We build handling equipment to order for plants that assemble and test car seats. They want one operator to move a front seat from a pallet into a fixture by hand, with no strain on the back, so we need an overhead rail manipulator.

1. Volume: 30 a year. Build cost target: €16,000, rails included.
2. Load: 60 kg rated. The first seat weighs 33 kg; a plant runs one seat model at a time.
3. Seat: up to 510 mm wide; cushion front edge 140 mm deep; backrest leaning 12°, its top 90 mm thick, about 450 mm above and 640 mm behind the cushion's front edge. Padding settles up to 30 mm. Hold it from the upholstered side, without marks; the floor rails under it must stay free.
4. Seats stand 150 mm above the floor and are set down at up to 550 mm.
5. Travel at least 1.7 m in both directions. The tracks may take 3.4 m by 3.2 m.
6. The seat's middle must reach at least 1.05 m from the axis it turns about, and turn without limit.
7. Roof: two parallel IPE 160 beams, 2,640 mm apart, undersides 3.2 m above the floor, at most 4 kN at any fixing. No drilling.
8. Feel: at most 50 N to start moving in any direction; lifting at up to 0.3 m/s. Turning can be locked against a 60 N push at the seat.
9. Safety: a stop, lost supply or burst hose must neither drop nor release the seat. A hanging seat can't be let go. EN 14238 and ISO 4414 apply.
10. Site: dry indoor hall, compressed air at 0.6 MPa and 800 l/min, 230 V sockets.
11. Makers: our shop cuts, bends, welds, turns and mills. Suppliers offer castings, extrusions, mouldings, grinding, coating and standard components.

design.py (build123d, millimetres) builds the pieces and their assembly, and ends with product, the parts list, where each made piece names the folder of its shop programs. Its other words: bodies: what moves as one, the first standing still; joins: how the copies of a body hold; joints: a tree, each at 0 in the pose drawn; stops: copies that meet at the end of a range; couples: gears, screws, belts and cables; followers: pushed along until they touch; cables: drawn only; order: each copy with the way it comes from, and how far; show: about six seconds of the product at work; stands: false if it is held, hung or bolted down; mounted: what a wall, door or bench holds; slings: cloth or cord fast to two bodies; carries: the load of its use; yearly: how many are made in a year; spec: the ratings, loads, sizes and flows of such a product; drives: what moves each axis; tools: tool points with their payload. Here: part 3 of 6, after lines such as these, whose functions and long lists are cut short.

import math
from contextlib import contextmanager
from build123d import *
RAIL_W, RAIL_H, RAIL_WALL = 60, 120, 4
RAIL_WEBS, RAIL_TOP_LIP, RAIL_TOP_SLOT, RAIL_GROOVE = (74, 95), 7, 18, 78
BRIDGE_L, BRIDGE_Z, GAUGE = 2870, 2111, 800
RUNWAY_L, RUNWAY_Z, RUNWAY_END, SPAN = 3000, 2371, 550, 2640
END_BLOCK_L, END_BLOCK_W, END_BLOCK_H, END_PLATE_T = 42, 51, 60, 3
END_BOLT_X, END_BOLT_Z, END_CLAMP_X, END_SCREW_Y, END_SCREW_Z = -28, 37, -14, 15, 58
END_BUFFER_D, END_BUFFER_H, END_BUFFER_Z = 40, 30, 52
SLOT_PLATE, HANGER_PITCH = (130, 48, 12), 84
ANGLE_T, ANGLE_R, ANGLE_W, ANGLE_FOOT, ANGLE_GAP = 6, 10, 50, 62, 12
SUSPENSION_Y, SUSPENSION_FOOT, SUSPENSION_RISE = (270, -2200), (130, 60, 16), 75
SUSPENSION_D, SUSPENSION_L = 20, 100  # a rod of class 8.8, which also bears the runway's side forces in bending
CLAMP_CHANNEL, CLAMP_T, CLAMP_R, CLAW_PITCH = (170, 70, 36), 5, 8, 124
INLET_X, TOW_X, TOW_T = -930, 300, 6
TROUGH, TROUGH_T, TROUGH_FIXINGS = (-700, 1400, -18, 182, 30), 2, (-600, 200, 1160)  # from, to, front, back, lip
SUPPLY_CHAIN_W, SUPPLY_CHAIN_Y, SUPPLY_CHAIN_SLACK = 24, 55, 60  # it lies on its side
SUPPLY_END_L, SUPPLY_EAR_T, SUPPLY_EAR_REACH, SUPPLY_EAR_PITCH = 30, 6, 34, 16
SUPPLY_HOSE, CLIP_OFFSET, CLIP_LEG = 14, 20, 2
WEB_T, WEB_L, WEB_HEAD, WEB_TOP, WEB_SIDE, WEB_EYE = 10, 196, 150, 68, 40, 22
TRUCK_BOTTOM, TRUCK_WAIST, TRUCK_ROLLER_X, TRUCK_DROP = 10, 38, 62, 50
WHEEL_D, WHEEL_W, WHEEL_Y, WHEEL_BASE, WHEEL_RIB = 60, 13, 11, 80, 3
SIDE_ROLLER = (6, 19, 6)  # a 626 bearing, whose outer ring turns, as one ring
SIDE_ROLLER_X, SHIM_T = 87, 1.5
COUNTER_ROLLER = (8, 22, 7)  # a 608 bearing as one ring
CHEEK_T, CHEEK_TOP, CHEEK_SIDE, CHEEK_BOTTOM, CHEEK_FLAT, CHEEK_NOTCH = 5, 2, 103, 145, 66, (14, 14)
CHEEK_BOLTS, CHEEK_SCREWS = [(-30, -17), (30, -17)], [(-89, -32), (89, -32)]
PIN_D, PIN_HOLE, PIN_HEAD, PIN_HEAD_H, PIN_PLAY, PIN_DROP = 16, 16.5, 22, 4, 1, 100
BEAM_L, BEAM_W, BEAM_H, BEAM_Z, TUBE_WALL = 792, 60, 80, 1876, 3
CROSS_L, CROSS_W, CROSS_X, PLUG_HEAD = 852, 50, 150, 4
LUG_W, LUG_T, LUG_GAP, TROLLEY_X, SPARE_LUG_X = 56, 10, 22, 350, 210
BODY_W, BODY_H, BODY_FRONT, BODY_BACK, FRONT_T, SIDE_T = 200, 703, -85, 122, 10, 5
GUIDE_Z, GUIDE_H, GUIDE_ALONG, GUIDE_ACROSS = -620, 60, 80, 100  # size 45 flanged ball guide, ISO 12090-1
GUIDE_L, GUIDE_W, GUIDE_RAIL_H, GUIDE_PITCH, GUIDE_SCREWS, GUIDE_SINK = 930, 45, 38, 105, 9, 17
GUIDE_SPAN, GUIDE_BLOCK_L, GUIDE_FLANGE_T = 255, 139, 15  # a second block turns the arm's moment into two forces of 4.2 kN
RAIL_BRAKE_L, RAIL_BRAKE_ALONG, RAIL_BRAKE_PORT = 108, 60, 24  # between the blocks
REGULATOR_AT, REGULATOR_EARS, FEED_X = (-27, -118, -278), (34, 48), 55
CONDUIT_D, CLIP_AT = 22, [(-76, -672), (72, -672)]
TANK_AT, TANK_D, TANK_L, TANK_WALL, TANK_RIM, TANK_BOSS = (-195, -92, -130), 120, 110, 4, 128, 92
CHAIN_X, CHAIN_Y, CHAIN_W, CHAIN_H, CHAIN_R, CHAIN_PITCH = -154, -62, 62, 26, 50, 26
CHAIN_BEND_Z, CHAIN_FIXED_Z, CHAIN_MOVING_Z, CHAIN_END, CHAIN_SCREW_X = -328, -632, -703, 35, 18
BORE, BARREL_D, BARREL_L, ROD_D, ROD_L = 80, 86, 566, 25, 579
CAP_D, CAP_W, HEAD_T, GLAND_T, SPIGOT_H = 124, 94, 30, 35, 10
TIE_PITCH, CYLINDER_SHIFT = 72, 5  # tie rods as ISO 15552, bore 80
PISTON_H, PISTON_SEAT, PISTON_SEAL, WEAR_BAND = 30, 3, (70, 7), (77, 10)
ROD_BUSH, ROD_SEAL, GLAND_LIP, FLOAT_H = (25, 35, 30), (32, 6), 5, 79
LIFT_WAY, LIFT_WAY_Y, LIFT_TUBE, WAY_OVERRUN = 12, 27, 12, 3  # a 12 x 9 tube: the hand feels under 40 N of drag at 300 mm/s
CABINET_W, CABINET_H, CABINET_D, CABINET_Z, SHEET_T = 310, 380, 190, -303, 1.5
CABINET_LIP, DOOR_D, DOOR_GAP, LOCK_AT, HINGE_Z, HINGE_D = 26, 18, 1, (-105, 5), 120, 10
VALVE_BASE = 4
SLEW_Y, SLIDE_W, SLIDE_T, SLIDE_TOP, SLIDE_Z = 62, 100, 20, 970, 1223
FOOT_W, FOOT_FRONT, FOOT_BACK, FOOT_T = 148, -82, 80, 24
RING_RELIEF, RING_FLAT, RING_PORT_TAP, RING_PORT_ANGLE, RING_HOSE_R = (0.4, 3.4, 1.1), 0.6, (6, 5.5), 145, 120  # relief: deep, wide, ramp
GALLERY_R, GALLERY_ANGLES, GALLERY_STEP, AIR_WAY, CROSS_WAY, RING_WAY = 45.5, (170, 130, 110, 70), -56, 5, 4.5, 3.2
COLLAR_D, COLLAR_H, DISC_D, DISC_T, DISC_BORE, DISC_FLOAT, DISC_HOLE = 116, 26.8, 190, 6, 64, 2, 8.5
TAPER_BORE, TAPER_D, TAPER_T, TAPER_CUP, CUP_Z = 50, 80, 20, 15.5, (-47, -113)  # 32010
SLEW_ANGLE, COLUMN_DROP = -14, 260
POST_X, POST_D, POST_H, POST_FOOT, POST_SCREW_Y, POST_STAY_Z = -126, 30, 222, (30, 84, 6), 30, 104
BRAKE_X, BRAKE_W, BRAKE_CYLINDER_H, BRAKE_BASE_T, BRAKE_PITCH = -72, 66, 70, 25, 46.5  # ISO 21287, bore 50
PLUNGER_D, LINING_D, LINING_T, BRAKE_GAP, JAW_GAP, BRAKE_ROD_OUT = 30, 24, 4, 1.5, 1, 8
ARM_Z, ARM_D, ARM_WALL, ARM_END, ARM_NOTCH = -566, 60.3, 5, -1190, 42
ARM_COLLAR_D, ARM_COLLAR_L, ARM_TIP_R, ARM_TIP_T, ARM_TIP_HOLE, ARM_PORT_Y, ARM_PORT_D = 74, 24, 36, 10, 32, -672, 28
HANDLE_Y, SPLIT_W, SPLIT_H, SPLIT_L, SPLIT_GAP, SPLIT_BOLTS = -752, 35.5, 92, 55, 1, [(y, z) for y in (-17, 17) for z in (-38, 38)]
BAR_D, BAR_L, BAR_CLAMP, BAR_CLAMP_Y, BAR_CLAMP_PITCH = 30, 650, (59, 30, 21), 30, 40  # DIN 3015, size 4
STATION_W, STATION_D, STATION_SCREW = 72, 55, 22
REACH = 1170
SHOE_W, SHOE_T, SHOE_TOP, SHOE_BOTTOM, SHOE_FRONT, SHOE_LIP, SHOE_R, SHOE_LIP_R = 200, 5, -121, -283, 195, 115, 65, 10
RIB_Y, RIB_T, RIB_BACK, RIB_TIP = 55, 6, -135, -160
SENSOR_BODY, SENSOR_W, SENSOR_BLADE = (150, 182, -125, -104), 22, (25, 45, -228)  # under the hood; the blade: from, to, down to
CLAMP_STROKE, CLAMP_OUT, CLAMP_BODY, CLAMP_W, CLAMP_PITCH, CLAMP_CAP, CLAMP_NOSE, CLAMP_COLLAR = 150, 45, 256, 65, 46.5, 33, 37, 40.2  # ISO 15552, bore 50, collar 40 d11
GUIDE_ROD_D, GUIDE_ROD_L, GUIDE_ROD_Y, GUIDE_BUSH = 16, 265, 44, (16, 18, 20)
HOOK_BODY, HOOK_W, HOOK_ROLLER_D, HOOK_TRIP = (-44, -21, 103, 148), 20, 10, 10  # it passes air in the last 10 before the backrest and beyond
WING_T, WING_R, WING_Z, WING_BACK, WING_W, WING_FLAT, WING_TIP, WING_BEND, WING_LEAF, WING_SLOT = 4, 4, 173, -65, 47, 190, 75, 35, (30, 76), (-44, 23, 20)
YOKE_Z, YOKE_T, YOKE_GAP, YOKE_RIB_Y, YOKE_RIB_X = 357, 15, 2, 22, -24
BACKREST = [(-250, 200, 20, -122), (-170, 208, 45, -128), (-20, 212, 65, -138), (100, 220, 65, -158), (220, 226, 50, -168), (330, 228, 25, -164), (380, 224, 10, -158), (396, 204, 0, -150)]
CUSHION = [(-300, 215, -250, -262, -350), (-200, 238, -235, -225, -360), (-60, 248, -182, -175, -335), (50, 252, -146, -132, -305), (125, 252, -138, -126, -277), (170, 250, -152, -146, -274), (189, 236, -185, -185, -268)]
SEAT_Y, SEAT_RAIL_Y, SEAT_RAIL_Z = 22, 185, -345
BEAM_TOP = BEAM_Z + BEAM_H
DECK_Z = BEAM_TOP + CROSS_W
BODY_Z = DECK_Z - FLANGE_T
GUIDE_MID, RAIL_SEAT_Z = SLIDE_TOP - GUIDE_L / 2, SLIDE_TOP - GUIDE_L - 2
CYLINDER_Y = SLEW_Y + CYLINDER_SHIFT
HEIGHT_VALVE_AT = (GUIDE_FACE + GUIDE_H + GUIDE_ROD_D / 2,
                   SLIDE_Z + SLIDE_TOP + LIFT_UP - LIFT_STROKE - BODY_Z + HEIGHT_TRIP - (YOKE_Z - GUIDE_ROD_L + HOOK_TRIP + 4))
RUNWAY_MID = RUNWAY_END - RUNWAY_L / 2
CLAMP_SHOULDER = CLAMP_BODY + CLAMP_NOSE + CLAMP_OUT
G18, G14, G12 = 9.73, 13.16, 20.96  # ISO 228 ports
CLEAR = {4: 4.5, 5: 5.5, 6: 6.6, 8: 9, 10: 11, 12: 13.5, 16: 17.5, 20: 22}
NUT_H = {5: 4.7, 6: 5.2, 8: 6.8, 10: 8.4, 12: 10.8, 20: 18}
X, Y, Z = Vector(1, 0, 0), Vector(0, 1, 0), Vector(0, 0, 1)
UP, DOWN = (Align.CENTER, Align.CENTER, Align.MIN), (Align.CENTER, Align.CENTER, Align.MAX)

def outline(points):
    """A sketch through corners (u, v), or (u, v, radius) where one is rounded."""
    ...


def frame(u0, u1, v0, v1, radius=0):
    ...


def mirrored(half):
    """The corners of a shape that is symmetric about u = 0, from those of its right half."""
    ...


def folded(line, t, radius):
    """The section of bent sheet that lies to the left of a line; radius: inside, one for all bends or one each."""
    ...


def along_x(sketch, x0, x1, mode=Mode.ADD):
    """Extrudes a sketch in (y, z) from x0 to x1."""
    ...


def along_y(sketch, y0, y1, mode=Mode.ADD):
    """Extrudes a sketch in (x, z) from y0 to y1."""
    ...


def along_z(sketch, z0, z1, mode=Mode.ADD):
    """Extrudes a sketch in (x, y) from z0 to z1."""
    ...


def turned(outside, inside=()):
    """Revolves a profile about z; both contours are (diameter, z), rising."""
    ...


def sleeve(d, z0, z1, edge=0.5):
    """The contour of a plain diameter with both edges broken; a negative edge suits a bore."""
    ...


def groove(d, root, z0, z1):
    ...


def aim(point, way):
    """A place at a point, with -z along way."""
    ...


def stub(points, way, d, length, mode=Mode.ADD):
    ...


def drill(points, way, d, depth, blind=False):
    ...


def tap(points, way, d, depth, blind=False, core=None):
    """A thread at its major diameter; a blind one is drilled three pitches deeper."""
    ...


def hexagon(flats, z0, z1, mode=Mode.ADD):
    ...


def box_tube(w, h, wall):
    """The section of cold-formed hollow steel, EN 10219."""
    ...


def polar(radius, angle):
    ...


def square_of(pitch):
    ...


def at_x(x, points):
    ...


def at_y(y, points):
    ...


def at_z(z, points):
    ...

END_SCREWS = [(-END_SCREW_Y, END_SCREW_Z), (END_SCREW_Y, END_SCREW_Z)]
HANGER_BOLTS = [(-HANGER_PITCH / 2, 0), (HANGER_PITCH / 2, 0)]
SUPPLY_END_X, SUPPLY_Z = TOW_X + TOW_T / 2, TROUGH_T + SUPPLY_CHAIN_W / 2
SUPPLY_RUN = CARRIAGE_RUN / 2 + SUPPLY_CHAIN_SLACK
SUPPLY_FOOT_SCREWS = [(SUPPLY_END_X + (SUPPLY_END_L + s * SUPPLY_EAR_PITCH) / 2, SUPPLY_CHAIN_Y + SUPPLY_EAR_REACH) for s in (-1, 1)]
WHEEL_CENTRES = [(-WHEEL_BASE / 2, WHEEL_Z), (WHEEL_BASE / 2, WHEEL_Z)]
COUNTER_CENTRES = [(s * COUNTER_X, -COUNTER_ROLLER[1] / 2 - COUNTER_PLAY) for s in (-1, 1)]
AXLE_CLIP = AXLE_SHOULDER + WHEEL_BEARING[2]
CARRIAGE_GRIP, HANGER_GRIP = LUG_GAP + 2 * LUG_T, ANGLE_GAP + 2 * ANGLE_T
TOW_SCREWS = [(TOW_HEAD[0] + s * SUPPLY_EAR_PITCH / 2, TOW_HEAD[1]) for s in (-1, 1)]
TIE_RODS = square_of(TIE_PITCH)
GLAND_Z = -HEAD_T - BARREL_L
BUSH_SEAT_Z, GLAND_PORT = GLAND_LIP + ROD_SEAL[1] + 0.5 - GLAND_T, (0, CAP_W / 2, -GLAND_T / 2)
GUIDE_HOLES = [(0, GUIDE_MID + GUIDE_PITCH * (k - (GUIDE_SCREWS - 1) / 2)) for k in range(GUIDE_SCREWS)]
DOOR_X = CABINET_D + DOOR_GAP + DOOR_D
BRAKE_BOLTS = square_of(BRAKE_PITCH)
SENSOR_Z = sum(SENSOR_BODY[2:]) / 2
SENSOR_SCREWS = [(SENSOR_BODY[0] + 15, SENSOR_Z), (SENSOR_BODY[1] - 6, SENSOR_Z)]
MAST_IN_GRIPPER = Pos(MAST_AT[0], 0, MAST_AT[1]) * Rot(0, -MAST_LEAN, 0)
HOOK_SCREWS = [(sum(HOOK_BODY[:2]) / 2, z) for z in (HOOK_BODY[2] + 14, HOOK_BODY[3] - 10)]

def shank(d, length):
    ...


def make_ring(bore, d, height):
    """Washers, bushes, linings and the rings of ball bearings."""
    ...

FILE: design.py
def make_wear_band():
    with BuildPart() as band:
        add(make_ring(WEAR_BAND[0], BORE - 0.1, WEAR_BAND[1]))
        along_z(frame(-1, 1, 0, BORE), 0, WEAR_BAND[1], Mode.SUBTRACT)
    return band.part


def make_spring_pin(d, length):
    """ISO 8752, as it sits squeezed in its hole."""
    with BuildPart() as pin:
        turned(sleeve(d + 0.08, 0, length, 0.08 * d), [(0.6 * d, 0), (0.6 * d, length)])
        along_z(frame(-0.05 * d, 0.05 * d, 0, d), 0, length, Mode.SUBTRACT)
    return pin.part


def make_shoulder_screw():
    """ISO 7379; origin on the shoulder."""
    length = DISC_T + DISC_FLOAT
    with BuildPart() as screw:
        shank(6, 11)
        turned([(8, 0), (8, length), (13, length), (13, length + 5), (12, length + 5.5)])
        hexagon(4, length + 2.2, length + 5.5, Mode.SUBTRACT)
    return screw.part


def make_o_ring(bore, cord):
    with BuildPart() as ring:
        Torus((bore + cord) / 2, cord / 2)
    return ring.part


def make_lip_seal(bore, d, height):
    """A U-section, open toward +z; each lip stands 0.4 proud of its wall."""
    lip = (d - bore) / 2
    with BuildPart() as seal:
        turned([(d - 0.2, 0), (d + 0.8, height), (d - 0.6 * lip, height), (bore + lip, 0.45 * height), (bore + 0.6 * lip, height)], [(bore + 0.2, 0), (bore - 0.8, height)])
    return seal.part


def make_circlip(root, back, lug, t=1):
    """DIN 471, sprung into a groove of that root diameter."""
    with BuildPart() as clip:
        with BuildSketch():
            with Locations((0, 0.2 * back)):
                Circle(root / 2 + 0.8 * back)
            with Locations((0, -root / 2)):
                Rectangle(10, 2 * lug - 1.6)
            Circle(root / 2, mode=Mode.SUBTRACT)
            Rectangle(3.3, root, align=(Align.CENTER, Align.MAX), mode=Mode.SUBTRACT)
        extrude(amount=t)
    return clip.part


def make_buffer(d, height, thread, stud):
    with BuildPart() as buffer:
        turned([(d, 0), (d, height - 3), (d - 5, height)])
        shank(thread, stud)
    return buffer.part


def make_tube_plug(w, h):
    with BuildPart() as plug:
        along_z(frame(-w / 2, w / 2, -h / 2, h / 2, 2 * TUBE_WALL), 0, PLUG_HEAD)
        along_z(box_tube(w - 2 * TUBE_WALL + 0.09, h - 2 * TUBE_WALL + 0.09, TUBE_WALL / 2), -14, 0)
    return plug.part


def make_taper_cup():
    with BuildPart() as cup:
        turned([(TAPER_D - 2, 0), (TAPER_D, 1), (TAPER_D, TAPER_CUP)], [(69, 0), (77, TAPER_CUP)])
    return cup.part


def make_taper_cone():
    with BuildPart() as cone:
        turned([(58, 0), (58, 2.5), (57.2, 2.5), (63, 17), (67, 17), (67, TAPER_T)], [(TAPER_BORE, 0), (TAPER_BORE, TAPER_T - 1), (TAPER_BORE + 2, TAPER_T)])
        with PolarLocations(0, 24):
            with Locations(Location((33.35, 0, 9.2), (0, 13, 0))):
                Cone(3.2, 3.5, 12.5)
    return cone.part


def make_locknut():
    with BuildPart() as nut:
        turned([(61, 0), (70, 2.5), (70, 14)], [(TAPER_BORE, 0), (TAPER_BORE, 14)])
        with PolarLocations(35, 4):
            Box(5, 6, 14, align=UP, mode=Mode.SUBTRACT)
    return nut.part


def guide_section(play):
    w, n, h = GUIDE_W / 2 + play, GUIDE_W / 2 - 6 + play, GUIDE_RAIL_H
    return outline(mirrored([(w, -play), (w, 0.45 * h), (n, 0.58 * h), (n, 0.68 * h), (w, 0.8 * h), (w, h - 2 + play), (w - 2, h + play)]))


def make_guide_rail():
    points = [(z - GUIDE_MID, 0, GUIDE_RAIL_H) for _, z in GUIDE_HOLES]
    with BuildPart() as bar:
        along_x(guide_section(0), -GUIDE_L / 2, GUIDE_L / 2)
        drill(points, -Z, 14, GUIDE_RAIL_H)
        drill(points, -Z, 20, GUIDE_SINK)
    return bar.part


GUIDE_THREADS = [(x * GUIDE_ALONG / 2, y * GUIDE_ACROSS / 2, GUIDE_H) for x in (-1, 1) for y in (-1, 1)]


def guide_body(length, bolts):
    under = GUIDE_H - GUIDE_FLANGE_T
    along_x(outline(mirrored([(43, 9.5), (43, GUIDE_H - 22), (60, GUIDE_H - 22), (60, GUIDE_H, 1)])), -length / 2, length / 2)
    drill([(x, y, under) for x, y, _ in bolts], -Z, 17.5, under)  # for screws from below


def make_guide_block(hole=12):
    """The lower one is tapped M12; the upper one has plain holes, and is screwed from below."""
    with BuildPart() as block:
        along_x(frame(-42, 42, 9.5, GUIDE_H - 2), -GUIDE_BLOCK_L / 2, GUIDE_BLOCK_L / 2)  # end caps with their seals
        guide_body(97, GUIDE_THREADS)
        along_x(guide_section(0.1), -GUIDE_BLOCK_L, GUIDE_BLOCK_L, Mode.SUBTRACT)
        drill(GUIDE_THREADS, -Z, hole, GUIDE_FLANGE_T)
    return block.part


def make_rail_brake():
    """Springs wedge its jaws against the rail's flanks, and air opens them; drawn open, as one piece"""
    bolts = [(x * RAIL_BRAKE_ALONG / 2, y * GUIDE_ACROSS / 2, GUIDE_H) for x in (-1, 1) for y in (-1, 1)]
    with BuildPart() as brake:
        guide_body(RAIL_BRAKE_L, bolts)
        along_x(guide_section(0.3), -RAIL_BRAKE_L, RAIL_BRAKE_L, Mode.SUBTRACT)
        drill(bolts, -Z, CLEAR[10], GUIDE_FLANGE_T)
        drill([(0, -43, RAIL_BRAKE_PORT)], Y, 4.2, 14)
    return brake.part


def make_floating_joint():
    with BuildPart() as joint:
        turned([*sleeve(45, 0, FLOAT_H - 24, 2), (22, FLOAT_H - 24), (22, FLOAT_H - 8)])
        hexagon(24, FLOAT_H - 8, FLOAT_H)  # its jam nut
        turned(sleeve(16, FLOAT_H - 1, FLOAT_H + 24, 1))
        tap([(0, 0, 0)], Z, 16, 30)
    return joint.part


def make_fitting(thread, tube, length):
    """A straight push-in fitting; the tube goes in from +z."""
    with BuildPart() as fitting:
        shank(thread, 6)
        hexagon(13, 0, 6)
        stub([(0, 0, 6)], Z, tube + 6, length - 6)
        drill([(0, 0, length)], -Z, tube + 0.2, 16)
        drill([(0, 0, -6)], Z, tube - 2, length)
    return fitting.part


RING_FITTING_L, ELBOW_H, ELBOW_REACH = 18, 14, 21


def make_ring_fitting(tube):
    """A slim straight push-in fitting, which a key tightens from inside."""
    with BuildPart() as fitting:
        shank(RING_PORT_TAP[0], 4)
        turned([(tube + 4, 0), *sleeve(tube + 4, 0, RING_FITTING_L)[2:]])
        drill([(0, 0, RING_FITTING_L)], -Z, tube + 0.2, 14)
        drill([(0, 0, -4)], Z, RING_WAY, RING_FITTING_L)
    return fitting.part


def make_elbow(thread, tube):
    """A push-in elbow; the tube goes in from +x."""
    with BuildPart() as elbow:
        shank(thread, 6)
        hexagon(thread + 3, 0, 5)
        stub([(0, 0, 5)], Z, tube + 6, ELBOW_H - 2 + tube / 2)
        stub([(0, 0, ELBOW_H)], X, tube + 5, ELBOW_REACH)
        drill([(ELBOW_REACH, 0, ELBOW_H)], -X, tube + 0.2, ELBOW_REACH - 4)
        drill([(0, 0, -6)], Z, AIR_WAY, ELBOW_H + 6 + tube / 2)
        drill([(0, 0, ELBOW_H)], X, 0.75 * tube, 5)
    return elbow.part


def banjo(thread, length, d, high, arms):
    """A valve that screws into a port; arms: height, angle, reach and tube of each push-in socket."""
    shank(thread, length)
    turned(sleeve(d, 0, high - 5))
    hexagon(0.8 * d, high - 5, high)
    for z, angle, reach, tube in arms:
        stub([(0, 0, z)], Vector(*polar(1, angle)), 1.25 * tube + 3, reach)
        drill([(*polar(reach, angle), z)], -Vector(*polar(1, angle)), tube + 0.2, reach - d / 2 + 2)
    drill([(0, 0, -length)], Z, 0.6 * thread, length + 3)


BLOCKING_ARMS = [(16, 0, 42, LIFT_TUBE), (34, 0, 30, 4)]
CLAMP_ARMS = {"rear": [(20, 0, 21, 6), (8, 0, 19, 4)], "front": [(20, 0, 21, 6), (8, -45, 19, 4)]}


def make_blocking_valve():
    """Shuts the cylinder's port both ways unless its pilot has air."""
    with BuildPart() as valve:
        banjo(G12, 10, 30, 45, BLOCKING_ARMS)
    return valve.part


def make_clamp_fitting(end):
    """The rear one has a branch, which opens the check valve in the front one."""
    with BuildPart() as fitting:
        banjo(G14, 6, 17, 33, CLAMP_ARMS[end])
    return fitting.part


def make_gauge_adaptor():
    with BuildPart() as adaptor:
        turned([(13, 0), (13, 12), (10, 13), (10, 22)])
        tap([(0, 0, 0)], Z, G18, 7)
        drill([(0, 0, 22)], -Z, 4.2, 15)
    return adaptor.part


def make_silencer():
    with BuildPart() as silencer:
        shank(G12, 10)
        hexagon(24, 0, 7)
        turned([(20, 7), (15, 45)])
        drill([(0, 0, -10)], Z, 13, 40)
    return silencer.part


def make_port_plug():
    with BuildPart() as plug:
        shank(G18, 7)
        turned(sleeve(14, 0, 3))
        hexagon(5, -2, 3, Mode.SUBTRACT)
    return plug.part


def make_air_unit(unit, knob=0):
    """A valve or regulator on a foot with two ears, its push-in ports on top."""
    _, (w, length, high), ports = unit
    with BuildPart() as valve:
        along_z(frame(-10, 10, -length / 2 - 14, length / 2 + 14, 3), 0, VALVE_BASE)
        along_z(frame(-w / 2, w / 2, -length / 2, length / 2, 2), 0, high)
        if knob:
            stub([(0, 8, high)], Z, 34, knob / 2)
            stub([(0, 8, high)], Z, 22, knob)
        drill([(0, s * (length / 2 + 7), 0) for s in (-1, 1)], Z, CLEAR[4], VALVE_BASE)
        for u, v, tube in ports.values():
            stub([(u, v, high)], Z, tube + 3, 2)
            drill([(u, v, high + 2)], -Z, tube + 0.2, 14)
    return valve.part


REGULATOR_BACK = BODY_FRONT - REGULATOR_AT[1]
SHUT_OFF_X, SUPPLY_X, TAKE_OFF_X, GAUGE_Z = -62, -108, -168, 4


def make_take_off():
    with BuildPart() as coupling:
        turned([(18, -11), (22, -9), (22, 12), (17, 14), (17, 20), (21, 21), (21, 38), (15, 42)])
        drill([(0, 0, 42)], -Z, 9, 12)
    return coupling.part


def make_filter_regulator():
    """With its shut-off valve, wall bracket, elbows and take-off coupling; origin where its axes cross."""
    ears, ear_z = REGULATOR_EARS
    outlet = FEED_X - REGULATOR_AT[0]
    with BuildPart() as unit:
        along_z(frame(-31, 31, -28, REGULATOR_BACK - 3, 6), -36, 30)
        turned([(8, -166), (10, -156), (26, -154), (44, -146), (49, -132), (49, -50), (55, -48), (55, -36)])  # bowl and drain
        turned([(50, 30), (46, 48), (40, 50), (44, 56), (42, 122), (34, 128)])  # bonnet and knob
        along_y(frame(-ears - 10, ears + 10, -10, ear_z + 10, 5), REGULATOR_BACK - 3, REGULATOR_BACK)
        along_z(frame(SHUT_OFF_X - 26, -31, -24, 24, 4), -30, 22)
        stub([(0, 0, 0)], X, 22, outlet + 11)
        stub([(0, 0, 0)], -X, 22, 11 - SUPPLY_X)
        stub([(SUPPLY_X, 0, 0)], Z, 21, 26)
        stub([(SUPPLY_X, 0, 0)], -X, 12, SUPPLY_X - TAKE_OFF_X)
        with Locations((TAKE_OFF_X, 0, 0)):
            add(make_take_off())
        drill([(SUPPLY_X, 0, 26)], -Z, 14.2, 20)
        drill([(outlet, 11, 0)], -Y, 10.2, 16)
        drill([(s * ears, REGULATOR_BACK, ear_z) for s in (-1, 1)], -Y, CLEAR[6], 3)
        tap([(0, -28, GAUGE_Z)], Y, G18, 10)
    return unit.part


def make_shut_off_knob():
    with BuildPart() as knob:
        Cylinder(17, 10, align=UP)
        along_z(frame(-19, 19, -5, 5, 3), 10, 24)
    return knob.part


def make_gauge(d):
    with BuildPart() as case:
        shank(G18, 8)
        Box(14, 14, 8, align=UP)
        turned([(d - 6, 8), (d - 2, 10), (d - 2, 28), (d, 28), (d, 34)])
        drill([(0, 0, 34)], -Z, d - 3, 2)
        drill([(0, 0, -8)], Z, 4.2, 14)
    return case.part


def make_dial(d):
    with BuildPart() as dial:
        Cylinder(d / 2 - 1.5, 1, align=UP)
        with Locations((0, 0, 0.7)):
            with PolarLocations(0.38 * d, 11, -45, 270, endpoint=True):
                Box(0.08 * d, 0.6, 0.3, align=UP, mode=Mode.SUBTRACT)
        along_z(outline([(-3, -5), (0.2 * d, 0.28 * d), (-5, -3)]), 1, 1.6)
    return dial.part


CHAIN_WALL = 1.5


def link_chain(width, fixed, moving, bare):
    """Bends about x through the origin, and ends at z = -fixed and z = -moving; bare: the length of an end bracket between its bands."""
    inner, outer = CHAIN_R - CHAIN_H / 2, CHAIN_R + CHAIN_H / 2
    links = [Pos(0, s * CHAIN_R, -z) for s, run in ((-1, fixed), (1, moving)) for z in range(CHAIN_PITCH // 2, int(run - bare - 7), CHAIN_PITCH)]
    links += [Rot(angle, 0, 0) * Pos(0, CHAIN_R, 0) for angle in range(15, 180, 30)]
    band = outline([(-outer, -fixed), (-outer, outer, outer), (outer, outer, outer), (outer, -moving), (inner, -moving), (inner, inner, inner), (-inner, inner, inner), (-inner, -fixed)])
    with BuildPart() as chain:
        for x in (-width / 2, width / 2 - CHAIN_WALL):
            along_x(band, x, x + CHAIN_WALL)
        with Locations(*links):
            with Locations((0, CHAIN_H / 2 - 2.5, 0), (0, 2.5 - CHAIN_H / 2, 0)):
                Box(width - 1, CHAIN_WALL, 14)  # cross bars
            with Locations((width / 2, 0, 0), (-width / 2, 0, 0)):
                Cylinder(5, 1, rotation=(0, 90, 0), mode=Mode.SUBTRACT)  # pivots
    return chain.part


def make_energy_chain():
    """Rises from its fixed end, turns over and comes down to the slide."""
    return link_chain(CHAIN_W, CHAIN_BEND_Z - CHAIN_FIXED_Z, CHAIN_BEND_Z - CHAIN_MOVING_Z, CHAIN_END)


SUPPLY_TONGUE = 12


def make_supply_chain():
    return link_chain(SUPPLY_CHAIN_W, SUPPLY_RUN, SUPPLY_RUN, SUPPLY_TONGUE)


def make_supply_chain_end(upright):
    """Grips the hose, which runs along x. Its ear lies on the trough, or stands against the tow arm."""
    w, h, ear = CHAIN_H / 2, SUPPLY_CHAIN_W / 2, SUPPLY_EAR_REACH + 8
    with BuildPart() as end:
        along_x(frame(-w, w, -h, h), 0, SUPPLY_END_L)
        along_x(frame(-w, w, CHAIN_WALL - h, h - CHAIN_WALL), SUPPLY_END_L, SUPPLY_END_L + SUPPLY_TONGUE)
        if upright:
            along_x(frame(-w - 2, w + 2, 0, ear, 3), 0, SUPPLY_EAR_T)
            drill([(0, s * SUPPLY_EAR_PITCH / 2, SUPPLY_EAR_REACH) for s in (-1, 1)], X, CLEAR[5], SUPPLY_EAR_T)
        else:
            along_z(frame(0, SUPPLY_END_L, 0, ear, 3), -h, SUPPLY_EAR_T - h)
            drill([(x - SUPPLY_END_X, SUPPLY_EAR_REACH, -h) for x, _ in SUPPLY_FOOT_SCREWS], Z, CLEAR[5], SUPPLY_EAR_T)
        drill([(0, 0, 0)], X, SUPPLY_HOSE + 0.2, SUPPLY_END_L + SUPPLY_TONGUE)
    return end.part


CHAIN_END_T, CHAIN_END_HOLES = 8, [(s * CHAIN_SCREW_X, 0, CHAIN_END / 2) for s in (-1, 1)]


def make_chain_end():
    """Snaps between the side bands of the last link."""
    with BuildPart() as end:
        along_y(frame(CHAIN_WALL - CHAIN_W / 2, CHAIN_W / 2 - CHAIN_WALL, 0, CHAIN_END), 0, CHAIN_END_T)
        drill(CHAIN_END_HOLES, Y, CLEAR[5], CHAIN_END_T)
    return end.part


def make_hose_clip(d):
    """Origin under its screw; the hose runs along x, beside it."""
    r = d / 2
    with BuildPart() as clip:
        along_x(frame(-CLIP_OFFSET, 8, 0, CLIP_LEG), -7.5, 7.5)
        stub([(-7.5, -CLIP_OFFSET, r + 1.5)], X, 2 * r + 2.6, 15)
        drill([(-7.5, -CLIP_OFFSET, r + 1.5)], X, 2 * r, 15)
        drill([(0, 0, 0)], Z, CLEAR[6], CLIP_LEG)
    return clip.part


GLAND_NECK, GLAND_BEND, GLAND_REACH_X = 6, 22, 42


def make_conduit_gland():
    """An elbow; the conduit comes in from -x."""
    level = GLAND_NECK + GLAND_BEND
    with BuildPart() as gland:
        stub([(0, 0, 0)], -Z, 25, 10)
        hexagon(32, 0, GLAND_NECK)
        revolve(Pos(0, 0, GLAND_NECK) * Face(Wire.make_circle(14), [Wire.make_circle(10)]), Axis((-GLAND_BEND, 0, GLAND_NECK), -Y), 90)
        stub([(-GLAND_BEND, 0, level)], -X, 31, GLAND_REACH_X - GLAND_BEND)
        drill([(-GLAND_BEND, 0, level)], -X, CONDUIT_D + 0.2, GLAND_REACH_X)
        drill([(0, 0, GLAND_NECK)], -Z, 20, 20)
    return gland.part


def make_gland_nut():
    with BuildPart() as nut:
        hexagon(32, 0, 6)
        drill([(0, 0, 0)], Z, 25, 6)
    return nut.part


def make_grommet():
    with BuildPart() as grommet:
        turned([(17, -SHEET_T - 2), *groove(17, 14, -SHEET_T, 0), (17, 2)], [(4.5, -SHEET_T - 2), (4.5, 2)])
    return grommet.part


def make_hose_bush(hole, length, bore=14.2):
    with BuildPart() as bush:
        turned([(hole - 1, -length), (hole + 0.5, 1.5 - length), (hole + 0.5, 0), (hole + 6, 0), (hole + 6, 2)], [(bore, -length), (bore, 2)])
    return bush.part


def make_arm_grommet():
    """It follows the curve of the arm's tube; origin on the tube's axis."""
    with BuildPart() as grommet:
        stub([(0, 0, 0)], -X, ARM_PORT_D + 7, ARM_D)
        drill([(0, -ARM_D, 0)], Y, ARM_D, 2 * ARM_D)
        stub([(0, 0, 0)], -X, ARM_PORT_D + 0.5, ARM_D)
        stub([(0, -ARM_D, 0)], Y, ARM_D + 4, 2 * ARM_D, Mode.INTERSECT)
        drill([(0, -ARM_D, 0)], Y, ARM_D - 2 * ARM_WALL, 2 * ARM_D)
        drill([(0, 0, 0)], -X, ARM_PORT_D - 3, ARM_D)
    return grommet.part


def make_post_plug():
    with BuildPart() as plug:
        turned([(POST_D - 5, -10), (POST_D - 3.91, -9), (POST_D - 3.91, 0), (POST_D, 0), (POST_D, 2), (POST_D - 4, 3)])
        drill([(0, 0, -10)], Z, POST_D - 7, 10)
    return plug.part


def make_hinge_half(pin):
    """Half of a weld-on hinge, its welding rib toward -y if it has the pin, else toward +y."""
    with BuildPart() as half:
        turned([(4, -24), (HINGE_D, -20), (HINGE_D, -0.1)])
        along_z(frame(-7, -1, -HINGE_D / 2 - 1, 0) if pin else frame(1, 7, 0, HINGE_D / 2 + 1), -20, -0.1)
        stub([(0, 0, -0.1)], Z if pin else -Z, 6 if pin else 6.1, 15 if pin else 16, Mode.ADD if pin else Mode.SUBTRACT)
    return half.part


LOCK_GRIP = DOOR_D + DOOR_GAP + SHEET_T + 0.1


def make_lock_barrel():
    with BuildPart() as barrel:
        stub([(0, 0, 0)], -Z, 19, LOCK_GRIP - 0.2)
        Box(20, 16, 50, mode=Mode.INTERSECT)
        turned([(23, 0), (23, 1.5), (21, 2.5)])
        drill([(0, 0, 3)], -Z, 13.1, 30)
    return barrel.part


def make_lock_nut():
    with BuildPart() as nut:
        hexagon(22, 0, 3)
        drill([(0, 0, 0)], Z, 19, 3)
    return nut.part


def make_lock_plug():
    """With the key in."""
    with BuildPart() as plug:
        stub([(0, 0, 2.5)], -Z, 13, LOCK_GRIP + 2.5)
        along_z(frame(-4, 4, -4, 4), -LOCK_GRIP - 2, -LOCK_GRIP)
        along_x(outline(mirrored([(4, 2.5), (11, 12, 4), (11, 27, 8)])), -1, 1)
        drill([(-1, 0, 21)], X, 5, 2)
    return plug.part


def make_lock_cam():
    with BuildPart() as cam:
        along_z(frame(-8, 8, -40, 8, 4), -LOCK_GRIP - 2, -LOCK_GRIP)
        along_z(frame(-4, 4, -4, 4), -LOCK_GRIP - 2, -LOCK_GRIP, Mode.SUBTRACT)
    return cam.part


INLET_Y = -19


def make_inlet():
    """A push-in union on a foot; the site's trailing hose comes to its -x end."""
    length, width, t = SLOT_PLATE
    with BuildPart() as inlet:
        along_z(frame(-length / 2, length / 2, -width / 2 - 6, width / 2, 4), 0, 5)
        along_x(frame(-width / 2 - 6, -8, 4, 26, 5), -28, 28)
        drill([(28, INLET_Y, 15)], -X, 14.2, 56)
        drill(at_z(0, HANGER_BOLTS), Z, CLEAR[12], 5)
    return inlet.part


BRAKE_PISTONS = (14, 39)


def make_brake_cylinder():
    with BuildPart() as body:
        along_z(frame(-32.5, 32.5, -32.5, 32.5, 6), 0, BRAKE_CYLINDER_H)
        drill([(0, 0, z) for z in BRAKE_PISTONS], Z, 50, 19)
        drill([(0, 0, BRAKE_PISTONS[0])], Z, 16.2, BRAKE_CYLINDER_H)
        tap(at_z(0, BRAKE_BOLTS), Z, 8, 16)
        tap(at_z(BRAKE_CYLINDER_H, BRAKE_BOLTS), -Z, 8, 16)
        tap([(0, 32.5, 9)], -Y, G18, 8)
    return body.part


def make_brake_rod():
    top = BRAKE_CYLINDER_H + BRAKE_ROD_OUT
    with BuildPart() as rod:
        turned([*[p for z in BRAKE_PISTONS for p in groove(16, 49.8, z + 0.1, z + 13.9)][1:], (16, top)])
        tap([(0, 0, top)], -Z, 10, 16)
    return rod.part


CLAMP_PORTS = [(CLAMP_W / 2, 0, CLAMP_CAP / 2), (CLAMP_W / 2, 0, CLAMP_BODY - CLAMP_CAP / 2)]


def make_clamp_cylinder():
    half = CLAMP_W / 2
    with BuildPart() as body:
        for z in (0, CLAMP_BODY - CLAMP_CAP):
            along_z(frame(-half, half, -half, half, 6), z, z + CLAMP_CAP)
        with BuildSketch(Plane.XY.offset(CLAMP_CAP)):
            RectangleRounded(CLAMP_W - 3, CLAMP_W - 3, 8)
            with PolarLocations(half - 1.5, 4):
                Rectangle(6, 5.2, mode=Mode.SUBTRACT)  # sensor slots
            Circle(25, mode=Mode.SUBTRACT)
        extrude(amount=CLAMP_BODY - 2 * CLAMP_CAP)
        stub([(0, 0, CLAMP_BODY)], Z, 40, 27)
        drill([(0, 0, CLAMP_BODY - CLAMP_CAP)], Z, 20.2, CLAMP_CAP + 27)
        tap(at_z(CLAMP_BODY, square_of(CLAMP_PITCH)), -Z, 8, 16)
        tap(CLAMP_PORTS, -X, G14, 10)
    return body.part


def make_clamp_rod():
    bottom = CLAMP_CAP + CLAMP_OUT + 0.1
    top = CLAMP_BODY - CLAMP_CAP - CLAMP_STROKE + CLAMP_OUT - 0.1
    with BuildPart() as rod:
        turned([(49.8, bottom), (49.8, top), (20, top), (20, CLAMP_SHOULDER), (16, CLAMP_SHOULDER), (16, CLAMP_SHOULDER + 31), (14, CLAMP_SHOULDER + 32)])
    return rod.part


SENSOR_PORTS = [(SENSOR_BODY[0], RIB_Y - y, SENSOR_Z) for y in (7, 17)]
HOOK_PORTS = [(HOOK_BODY[0] + x, GUIDE_ROD_Y, HOOK_BODY[2]) for x in (4, 13)]


def make_seat_sensor():
    """A 3/2 valve with a broad blade, which the cushion's nose lays against the shoe in its last 10 mm; drawn pressed."""
    (x0, x1, z0, z1), (y0, y1, tip), wall = SENSOR_BODY, SENSOR_BLADE, SHOE_FRONT - SHOE_T - 2.5
    with BuildPart() as valve:
        along_y(frame(x0, x1, z0, z1, 2), RIB_Y - SENSOR_W, RIB_Y)
        along_y(folded([(x1 - 8, z0 + 4), (wall, SHOE_TOP - SHOE_R), (wall, tip)], 2, 20), y0, y1)
        tap(at_y(RIB_Y, SENSOR_SCREWS), -Y, 4, 8)
        drill(SENSOR_PORTS, X, 4.2, 11)
    return valve.part

def make_hook_valve():
    """A 3/2 valve whose roller rides on a guide rod while the saddle is down; drawn pressed. A second one, the height valve, rides on the slide bar."""
    x0, x1, z0, z1 = HOOK_BODY
    x, z = -(GUIDE_ROD_D + HOOK_ROLLER_D) / 2 - 0.1, YOKE_Z - GUIDE_ROD_L + HOOK_TRIP + 4
    with BuildPart() as valve:
        along_y(frame(x0, x1, z0, z1, 2), RIB_Y - HOOK_W, RIB_Y)
        along_y(outline([(x1 - 3, z1 - 6), (x - 3, z), (x + 1, z), (x1 + 1, z1 - 6)]), GUIDE_ROD_Y - 5, GUIDE_ROD_Y + 5)
        stub([(x, GUIDE_ROD_Y - 3, z)], Y, HOOK_ROLLER_D, 6)
        tap(at_y(RIB_Y, HOOK_SCREWS), -Y, 4, 8)
        drill(HOOK_PORTS, Z, 4.2, 11)
    return valve.part


def make_lamp():
    with BuildPart() as lamp:
        turned([(22, -18), (22, 0), (28, 0), (28, 4), (22, 5), (20, 11), (10, 14)])
        drill([(0, 0, -18)], Z, 4.2, 12)
    return lamp.part


LEGEND_T = 1.5


def make_lamp_legend():
    with BuildPart() as plate:
        along_z(frame(-15, 15, -36, 15, 3), 0, LEGEND_T)
        drill([(0, 0, 0)], Z, 22.5, LEGEND_T)
    return plate.part


def make_lamp_nut():
    with BuildPart() as nut:
        turned([(28, 0), (28, 5)], [(22, 0), (22, 5)])
    return nut.part


STATION_PORT_Z = 25


def make_station():
    half = STATION_W / 2
    with BuildPart() as box:
        along_z(frame(-half, half, -half, half, 5), 0, STATION_D)
        along_z(Face(frame(-half - 1, half + 1, -half - 1, half + 1).outer_wire(), [frame(0.6 - half, half - 0.6, 0.6 - half, half - 0.6, 4.4).outer_wire()]), 34, 35, Mode.SUBTRACT)  # the lid's seam
        drill(at_z(STATION_D, square_of(STATION_W - 16)), -Z, 6, 4)
        drill([(0, 5, STATION_D)], -Z, 22, 10)
        tap([(s * STATION_SCREW, s * STATION_SCREW, 0) for s in (-1, 1)], Z, 4, 10)
        for way in (X, Y, -X, -Y):
            drill([way * half + Z * STATION_PORT_Z], -way, 12, 12)  # entries for the pilot tubes
    return box.part


def make_operator(kind):
    """The 22 mm head of a control station."""
    with BuildPart() as head:
        turned([(22, -10), (22, 0), (30, 0), (30, 8), (27, 10)])
        if kind == "stop":
            turned([(18, 10), (18, 15), (34, 16), (34, 22), (22, 26)])
        elif kind == "selector":
            along_z(frame(-12, 20, -4, 4, 3), 10, 24)
        else:
            turned([(22, 10), (22, 13), (20, 14)])
    return head.part


def make_legend_plate():
    with BuildPart() as plate:
        along_z(frame(-15, 15, -33, -11, 2), 0, 1.5)
    return plate.part


def make_grip(d, bore, length):
    """Open at z = 0, and 3% under the size of its bar."""
    with BuildPart() as grip:
        turned([(d - 2, 0), (d, 2), (d, length - 6), (d - 4, length - 1), (d - 12, length)])
        drill([(0, 0, 0)], Z, 0.97 * bore, length - 5)
    return grip.part


def make_bar_clamp():
    """Half of a DIN 3015 pipe clamp; origin on the pipe's axis."""
    w, length, high = BAR_CLAMP
    with BuildPart() as half:
        along_y(outline([(-w / 2, 0.3), (w / 2, 0.3), (w / 2, high, 3), (-w / 2, high, 3)]), -length / 2, length / 2)
        drill([(0, -length / 2, 0)], Y, BAR_D, length)
        drill([(s * BAR_CLAMP_PITCH / 2, 0, 0) for s in (-1, 1)], Z, CLEAR[6], high)
    return half.part


# ======== The seat that the gripper carries

def padded(sections):
    """Lofts upholstery through closed splines."""
    return Solid.make_loft([Wire([Edge.make_spline([Vector(p) for p in points], periodic=True, parameters=list(range(len(points) + 1)))]) for points in sections])


def make_seat_back():
    face, sections = WING_BACK, []
    for z, half, bolster, rear in BACKREST:
        ring = [(0, face), (0.3 * half, face), (0.56 * half, face), (0.72 * half, face + 0.6 * bolster), (0.88 * half, face + bolster), (half, face + bolster - 28),
                (half, rear + 42), (0.86 * half, rear + 10), (0.45 * half, rear), (0, rear)]
        sections.append([(x, SEAT_Y + y, z) for y, x in mirrored(ring)])
    with BuildPart() as back:
        add(padded(sections))
    return back.part


def make_seat_cushion():
    sections = []
    for x, half, bolster, middle, under in CUSHION:
        high = bolster - under
        ring = [(0, middle), (0.3 * half, middle), (0.55 * half, middle), (0.8 * half, bolster), (0.97 * half, bolster - 0.18 * high), (half, bolster - 0.55 * high),
                (0.97 * half, under + 0.1 * high), (0.8 * half, under), (0.4 * half, under), (0, under)]
        sections.append([(x, SEAT_Y + y, z) for y, z in mirrored(ring)])
    with BuildPart() as cushion:
        add(padded(sections))
        add(MAST_IN_GRIPPER * make_seat_back(), mode=Mode.SUBTRACT)
    return cushion.part


def make_seat_frame():
    near, far, z = SEAT_Y - SEAT_RAIL_Y, SEAT_Y + SEAT_RAIL_Y, SEAT_RAIL_Z
    with BuildPart() as runners:
        for y in (near, far):
            along_y(outline([(-235, z - 30), (100, z - 18), (200, z - 2, 4), (200, z + 24, 4), (125, z + 24), (125, SHOE_BOTTOM + 20), (-235, z + 20)]), y - 16, y + 16)
        along_y(frame(165, 200, z - 52, z + 10, 12), far - 16, far + 16)  # front foot
        drill([(183, far - 16, z - 36)], Y, 11, 32)
        stub([(x, near, z + rise) for x, rise in ((95, 30), (150, 2))], Y, 20, far - near)
        along_y(frame(0, 125, z - 15, z + 45), near, 60)  # seat motor
        add(make_seat_cushion(), mode=Mode.SUBTRACT)
    return max(runners.part.solids(), key=lambda s: s.volume)


# ======== Places, bodies and the order of assembly

RAILS = Pos(0, 0, BRIDGE_Z)
BODY = Pos(0, 0, BODY_Z)
CYLINDER = BODY * Pos(0, CYLINDER_Y, 0) * Rot(0, 0, -90)
CABINET = BODY * Pos(BODY_W / 2, 0, CABINET_Z)
SLIDE = Pos(0, SLEW_Y, SLIDE_Z)
COLUMN = SLIDE * Pos(0, 0, -COLUMN_DROP) * Rot(0, 0, SLEW_ANGLE)
BRAKE = COLUMN * Pos(BRAKE_X, 0, 0)
ARM = COLUMN * Pos(0, 0, ARM_Z)
HANDLE = ARM * Pos(0, HANDLE_Y, 0)
GRIPPER = ARM * Pos(0, -REACH, 0)
MAST = GRIPPER * MAST_IN_GRIPPER
YOKE = MAST * Pos(0, 0, YOKE_Z)
REGULATOR = BODY * Pos(*REGULATOR_AT)
TANK = BODY * Location(Plane(TANK_AT, x_dir=X, z_dir=-Y))
HEIGHT_VALVE = BODY * Pos(0, *HEIGHT_VALVE_AT) * Rot(0, 0, 90)
DOOR = CABINET * Pos(DOOR_X, 0, 0)
DOOR_HINGE = CABINET * Pos(CABINET_D + DOOR_GAP / 2, CABINET_W / 2 + HINGE_D / 2 + 1, 0)
LOCK = DOOR * Location(Plane((0, *LOCK_AT), x_dir=Y, z_dir=X))
FLIP, HALF_TURN = Rot(180, 0, 0), Rot(0, 0, 180)

PLACES, BODIES, JOINS, STEPS, WHEELS = {}, {"runways": []}, [], [[]], []


def point(place, *local):
    return (place * Pos(*local)).position


def heading(place, way):
    return point(place, way) - place.position


def listed(vector):
    return [round(v, 4) for v in vector]


def copy(piece, place, body):
    PLACES.setdefault(piece, []).append(place)
    name = f"{piece}-{len(PLACES[piece])}"
    BODIES.setdefault(body, []).append(name)
    return name


def step(names, place, way, travel, **more):
    STEPS[-1].append({"put": names, **({"from": listed(heading(place, way)), "travel": travel} if travel else {}), **more})


def fit(piece, place, body, way=Z, travel=60, to=(), how="weld"):
    """Puts a copy in from the side way, in its own axes, and joins it to others."""
    name = copy(piece, place, body)
    step([name], place, way, travel if STEPS[-1] else 0)
    JOINS.extend([name, other, how] for other in ([to] if isinstance(to, str) else to))
    return name


def screws(piece, place, points, way, body, travel=70):
    """Screws, nuts or pins that go in together along way."""
    names = [copy(piece, place * aim(p, way), body) for p in points]
    step(names, place, -way, travel)
    return names


def plug(piece, place, points, way, body, wall):
    """Set screws that shut air ways, set in thread sealant."""
    JOINS.extend([name, wall, "glue"] for name in screws(piece, place, points, way, body))


@contextmanager
def group(name, place, way, travel, **more):
    """What is fitted inside is built aside, and then goes in as one."""
    STEPS.append([])
    yield
    steps = STEPS.pop()
    first = not STEPS[-1]
    STEPS[-1].append({"group": name, "steps": steps})
    step(["@" + name], place, way, 0 if first else travel, **more)


def build_end_stop(rail_end, body):
    with group(f"end stop {len(PLACES.get('End block', [])) + 1}", rail_end, X, 90):
        fit("End block", rail_end, body)
        screws("End buffer", rail_end, [(-END_BLOCK_L, 0, END_BUFFER_Z)], X, body)
        fit("End plate", rail_end, body, X)
        screws("Button screw M6x16", rail_end, at_x(END_PLATE_T, END_SCREWS), -X, body)
    screws("Cap screw M10x75", rail_end, [(END_BOLT_X, -RAIL_W / 2, END_BOLT_Z)], Y, body, 100)
    screws("Lock nut M10", rail_end, [(END_BOLT_X, RAIL_W / 2, END_BOLT_Z)], -Y, body)
    screws("Heavy washer M8", rail_end, [(END_CLAMP_X, 0, 0)], Z, body)
    screws("Bolt M8x30", rail_end, [(END_CLAMP_X, 0, -5)], Z, body)


def build_wheels(web, place, body, travel_joint, rail):
    for x, z in WHEEL_CENTRES:
        axle = fit("Axle", place * aim((x, 0, z), Y), body, to=web, how="press")
        for side in (-1, 1):
            hub, spin = place * aim((x, side * WHEEL_Y, z), -side * Y), f"wheel {len(WHEELS) + 1}"
            with group(spin, hub, Z, 40):
                wheel = fit("Wheel", hub, spin)
                rings = [copy(piece, hub * Pos(0, 0, WHEEL_RIB), on) for piece, on in (("Wheel bearing outer ring", spin), ("Wheel bearing inner ring", body))]
                step(rings, hub, Z, 30)
            JOINS.extend([[wheel, rings[0], "press"], [axle, rings[1], "press"]])
            fit("Circlip 12", hub * Pos(0, 0, AXLE_CLIP - WHEEL_Y + 0.05), body, to=axle, how="snap", travel=20)
            WHEELS.append((spin, body, hub, wheel, travel_joint, rail))


def build_side_rollers(place, reach, body):
    for piece, z in (("Shim ring", 0), ("Side roller", SHIM_T), ("Button screw M6x16", SHIM_T + SIDE_ROLLER[2])):
        screws(piece, place, [(-reach, 0, z), (reach, 0, z)], -Z, body, 90)


def pin_up(piece, place, grip, body, eye):
    """A pin along y through the middle of place, with its circlip."""
    pin = fit(piece, place * aim((0, -grip / 2, 0), Y), body, travel=70, to=eye, how="press")
    fit("Circlip 16", place * aim((0, grip / 2 + PIN_PLAY + 0.05, 0), -Y), body, travel=20, to=pin, how="snap")


def build_runways():
    for number, side in enumerate((-1, 1), 1):
        runway = Pos(side * SPAN / 2, RUNWAY_MID, RUNWAY_Z) * Rot(0, 0, 90)
        with group(f"runway {number}", runway, -Z, 300):
            fit("Runway", runway, "runways")
            for y, way in zip(SUSPENSION_Y, (X, -X)):
                seat = Pos(side * SPAN / 2, y, RUNWAY_Z + RAIL_H) * Rot(0, 0, 90)
                channel, foot_t = seat * Pos(0, 0, SUSPENSION_RISE) * Rot(0, 0, 90), SUSPENSION_FOOT[2]
                fit("Slot plate", seat * Pos(0, 0, -RAIL_TOP_LIP), "runways", way, 400)
                fit("Suspension foot", seat, "runways")
                screws("Bolt M12x35", seat, at_z(foot_t, HANGER_BOLTS), -Z, "runways")
                screws("Suspension rod", seat, [(0, 0, SUSPENSION_L)], -Z, "runways", 120)
                screws("Nut M20", seat, [(0, 0, foot_t)], -Z, "runways", 100)
                screws("Nut M20", seat, [(0, 0, SUSPENSION_RISE - NUT_H[SUSPENSION_D])], -Z, "runways", 60)
                with group(f"beam clamp {len(PLACES['Suspension rod'])}", seat, Z, 60):
                    fit("Clamp channel", channel, "runways")
                    for turn in (0, 180):
                        fit("Beam claw", channel * Rot(0, 0, turn) * Pos(CLAW_PITCH / 2, 0, CLAMP_T), "runways", travel=80)
                    screws("Bolt M12x25", channel, [(-CLAW_PITCH / 2, 0, 0), (CLAW_PITCH / 2, 0, 0)], Z, "runways")
                screws("Nut M20", seat, [(0, 0, SUSPENSION_RISE + CLAMP_T)], -Z, "runways", 90)


def build_bridge():
    eyes = {}
    with group("bridge", RAILS, Y, 1200):
        for number, row in enumerate((-1, 1), 1):
            bridge_rail = RAILS * Pos(0, row * GAUGE / 2, 0)
            top = bridge_rail * Pos(0, 0, RAIL_H)
            with group(f"bridge rail {number}", RAILS, Y, 300):
                fit("Bridge rail", bridge_rail * Rot(0, 0, 90 + 90 * row), "bridge")
                if row < 0:
                    for x in (*TROUGH_FIXINGS, INLET_X):
                        fit("Slot plate", top * Pos(x, 0, -RAIL_TOP_LIP), "bridge", X if x > 0 else -X, BRIDGE_L / 2 - abs(x) + 100)
                    fit("Air inlet", top * Pos(INLET_X, 0, 0), "bridge")
                    screws("Bolt M12x25", top * Pos(INLET_X, 0, 0), at_z(5, HANGER_BOLTS), -Z, "bridge")
                    fit("Hose trough", top, "bridge")
                    fixings = [(x + dx, 0) for x in TROUGH_FIXINGS for dx, _ in HANGER_BOLTS]
                    screws("Heavy washer M12", top, at_z(TROUGH_T, fixings), -Z, "bridge")
                    screws("Bolt M12x25", top, at_z(TROUGH_T + 5, fixings), -Z, "bridge")
                for side in (-1, 1):
                    seat = top * Pos(side * SPAN / 2, 0, 0)
                    fit("Slot plate", seat * Pos(0, 0, -RAIL_TOP_LIP), "bridge", side * X, 250)
                    eyes[side, row] = [fit("Hanger angle", seat * Rot(0, 0, turn), "bridge", travel=120) for turn in (0, 180)]
                    screws("Bolt M12x25", seat, at_z(ANGLE_T, HANGER_BOLTS), -Z, "bridge", 110)
        for number, side in enumerate((-1, 1), 1):
            place = Pos(side * SPAN / 2, 0, RUNWAY_Z) * Rot(0, 0, 90 * side)
            ends = [place * Pos(s * GAUGE / 2, 0, 0) for s in (-1, 1)]
            with group(f"end truck {number}", place, Z, 120):
                truck = fit("End truck", place, "bridge")
                for end in ends:
                    build_wheels(truck, end, "bridge", "bridge travel", f"Runway-{number}")
                build_side_rollers(place * Pos(0, 0, TRUCK_BOTTOM) * FLIP, GAUGE / 2 + TRUCK_ROLLER_X, "bridge")
            for end, row in zip(ends, (-side, side)):
                pin_up("Hanger pin", end * Pos(0, 0, -TRUCK_DROP), HANGER_GRIP, "bridge", eyes[side, row][side < 0])
    for side in (-1, 1):
        for y, turn in ((RUNWAY_END, 90), (RUNWAY_END - RUNWAY_L, -90)):
            build_end_stop(Pos(side * SPAN / 2, y, RUNWAY_Z) * Rot(0, 0, turn), "runways")


def build_carriage():
    with group("carriage", RAILS, X, BRIDGE_L / 2 + 600):
        plate = fit("Carriage plate", Pos(0, 0, DECK_Z), "carriage")
        members = [fit("Cross member", Pos(s * CROSS_X, 0, BEAM_TOP + CROSS_W / 2), "carriage", -Z, to=plate) for s in (-1, 1)]
        rows, beams, lugs = [-GAUGE / 2, GAUGE / 2], [], {}
        for y in rows:
            beams.append(fit("Carriage beam", Pos(0, y, BEAM_Z + BEAM_H / 2), "carriage", -Z, to=members))
            for x in (-SPARE_LUG_X, SPARE_LUG_X, -TROLLEY_X, TROLLEY_X):
                lugs[x, y] = [fit("Lug", Pos(x, y + s * (LUG_GAP + LUG_T) / 2, BEAM_TOP), "carriage", travel=100, to=beams[-1]) for s in (-1, 1)]
        fit("Tow arm", Pos(TOW_X, 0, 0), "carriage", X, to=beams[0])
        for s in (-1, 1):
            for y, beam in zip(rows, beams):
                fit("Beam plug", Location(Plane((s * BEAM_L / 2, y, BEAM_Z + BEAM_H / 2), x_dir=Y, z_dir=s * X)), "carriage", to=beam, how="press")
            for x, member in zip((-CROSS_X, CROSS_X), members):
                fit("Cross plug", Location(Plane((x, s * CROSS_L / 2, BEAM_TOP + CROSS_W / 2), x_dir=X, z_dir=s * Y)), "carriage", to=member, how="press")
        for number, y in enumerate(rows, 1):
            for x in (-TROLLEY_X, TROLLEY_X):
                trolley = RAILS * Pos(x, y, 0)
                with group(f"trolley {len(PLACES.get('Trolley web', [])) + 1}", trolley, Z, 120):
                    build_wheels(fit("Trolley web", trolley, "carriage"), trolley, "carriage", "carriage travel", f"Bridge rail-{number}")
                    build_side_rollers(trolley, SIDE_ROLLER_X, "carriage")
                    for turn in (0, 180):
                        fit("Trolley cheek", trolley * Rot(0, 0, turn) * Pos(0, WEB_T / 2, 0), "carriage", Y)
                    face = WEB_T / 2 + CHEEK_T
                    for s in (-1, 1):
                        screws("Counter shim", trolley, at_y(s * face, COUNTER_CENTRES), -s * Y, "carriage")
                        screws("Counter roller", trolley, at_y(s * (face + SHIM_T), COUNTER_CENTRES), -s * Y, "carriage")
                    for screw, nut, points, half in (("Button screw M10x35", "Lock nut M10", CHEEK_BOLTS, face), ("Button screw M5x30", "Lock nut M5", CHEEK_SCREWS, face),
                                                     ("Button screw M8x50", "Lock nut M8", COUNTER_CENTRES, face + SHIM_T + COUNTER_ROLLER[2])):
                        screws(screw, trolley, at_y(-half, points), Y, "carriage")
                        screws(nut, trolley, at_y(half, points), -Y, "carriage")
                pin_up("Carriage pin", trolley * Pos(0, 0, -PIN_DROP), CARRIAGE_GRIP, "carriage", lugs[x, y][0])
    for y in rows:
        for side in (-1, 1):
            build_end_stop(RAILS * Pos(side * BRIDGE_L / 2, y, 0) * Rot(0, 0, 90 - 90 * side), "bridge")


TROUGH_FLOOR = RAILS * Pos(0, -GAUGE / 2, RAIL_H)
BLOCKING_VALVE = CYLINDER * Pos(0, 0, GLAND_Z) * Location(Plane(GLAND_PORT, x_dir=Z, z_dir=Y))


def build_supply_chain():
    foot = TROUGH_FLOOR * Pos(SUPPLY_END_X, SUPPLY_CHAIN_Y, SUPPLY_Z)
    bend = foot * Location(Plane((SUPPLY_END_L + SUPPLY_RUN, CHAIN_R, 0), x_dir=-Z, z_dir=X))
    with group("supply chain", RAILS, Z, 80):
        step([copy("Supply chain", bend, "bridge"), copy("Supply chain foot", foot, "bridge"), copy("Supply chain driver", foot * Pos(0, 2 * CHAIN_R, 0), "carriage")], RAILS, Z, 0)
    screws("Button screw M5x16", TROUGH_FLOOR, at_z(0, SUPPLY_FOOT_SCREWS), Z, "bridge")
    screws("Lock nut M5", TROUGH_FLOOR, at_z(TROUGH_T + SUPPLY_EAR_T, SUPPLY_FOOT_SCREWS), -Z, "bridge")
    screws("Button screw M5x20", Pos(), at_x(SUPPLY_END_X - TOW_T, TOW_SCREWS), X, "carriage")
    screws("Lock nut M5", Pos(), at_x(SUPPLY_END_X + SUPPLY_EAR_T, TOW_SCREWS), -X, "carriage")


def build_cylinder():
    head, gland = CYLINDER * Pos(0, 0, -HEAD_T) * Rot(0, 180, 0), CYLINDER * Pos(0, 0, GLAND_Z)
    rod = SLIDE * Pos(0, CYLINDER_SHIFT, FOOT_T + FLOAT_H)
    piston = rod * Pos(0, 0, ROD_L - PISTON_SEAT)
    with group("gland", gland, -Z, 60):
        block = fit("Cylinder gland", gland, "carriage")
        fit("Rod seal", gland * Pos(0, 0, GLAND_LIP - GLAND_T), "carriage", to=block, how="press")
        fit("Rod bush", gland * Pos(0, 0, BUSH_SEAT_Z), "carriage", to=block, how="press")
        fit("Cap O-ring", gland * Pos(0, 0, 4.7), "carriage")
        fit("Blocking valve", BLOCKING_VALVE, "carriage")
    with group("piston and rod", rod, Z, 650):
        fit("Piston", piston, "slide")
        fit("Piston seal", piston * Pos(0, 0, 4.25 + PISTON_SEAL[1]) * FLIP, "slide")
        fit("Wear band", piston * Pos(0, 0, 16.1), "slide")
        fit("Piston rod", rod, "slide", -Z)
        screws("Bonded seal", piston, [(0, 0, PISTON_H - 13)], -Z, "slide")
        screws("Cap screw M12x35", piston, [(0, 0, PISTON_H - 13 + 1.5)], -Z, "slide")
    fit("Cylinder barrel", gland, "carriage", travel=600)
    with group("cylinder head", CYLINDER, Z, 60):
        fit("Cylinder head", head, "carriage")
        fit("Cap O-ring", head * Pos(0, 0, 4.7), "carriage")
    tie_end = GLAND_Z - GLAND_T - 15
    screws("Tie rod", CYLINDER, at_z(tie_end, TIE_RODS), Z, "carriage", 660)
    screws("Lock nut M10", CYLINDER, at_z(GLAND_Z - GLAND_T, TIE_RODS), Z, "carriage")
    fit("Floating joint", rod * Pos(0, 0, -FLOAT_H), "slide", -Z)
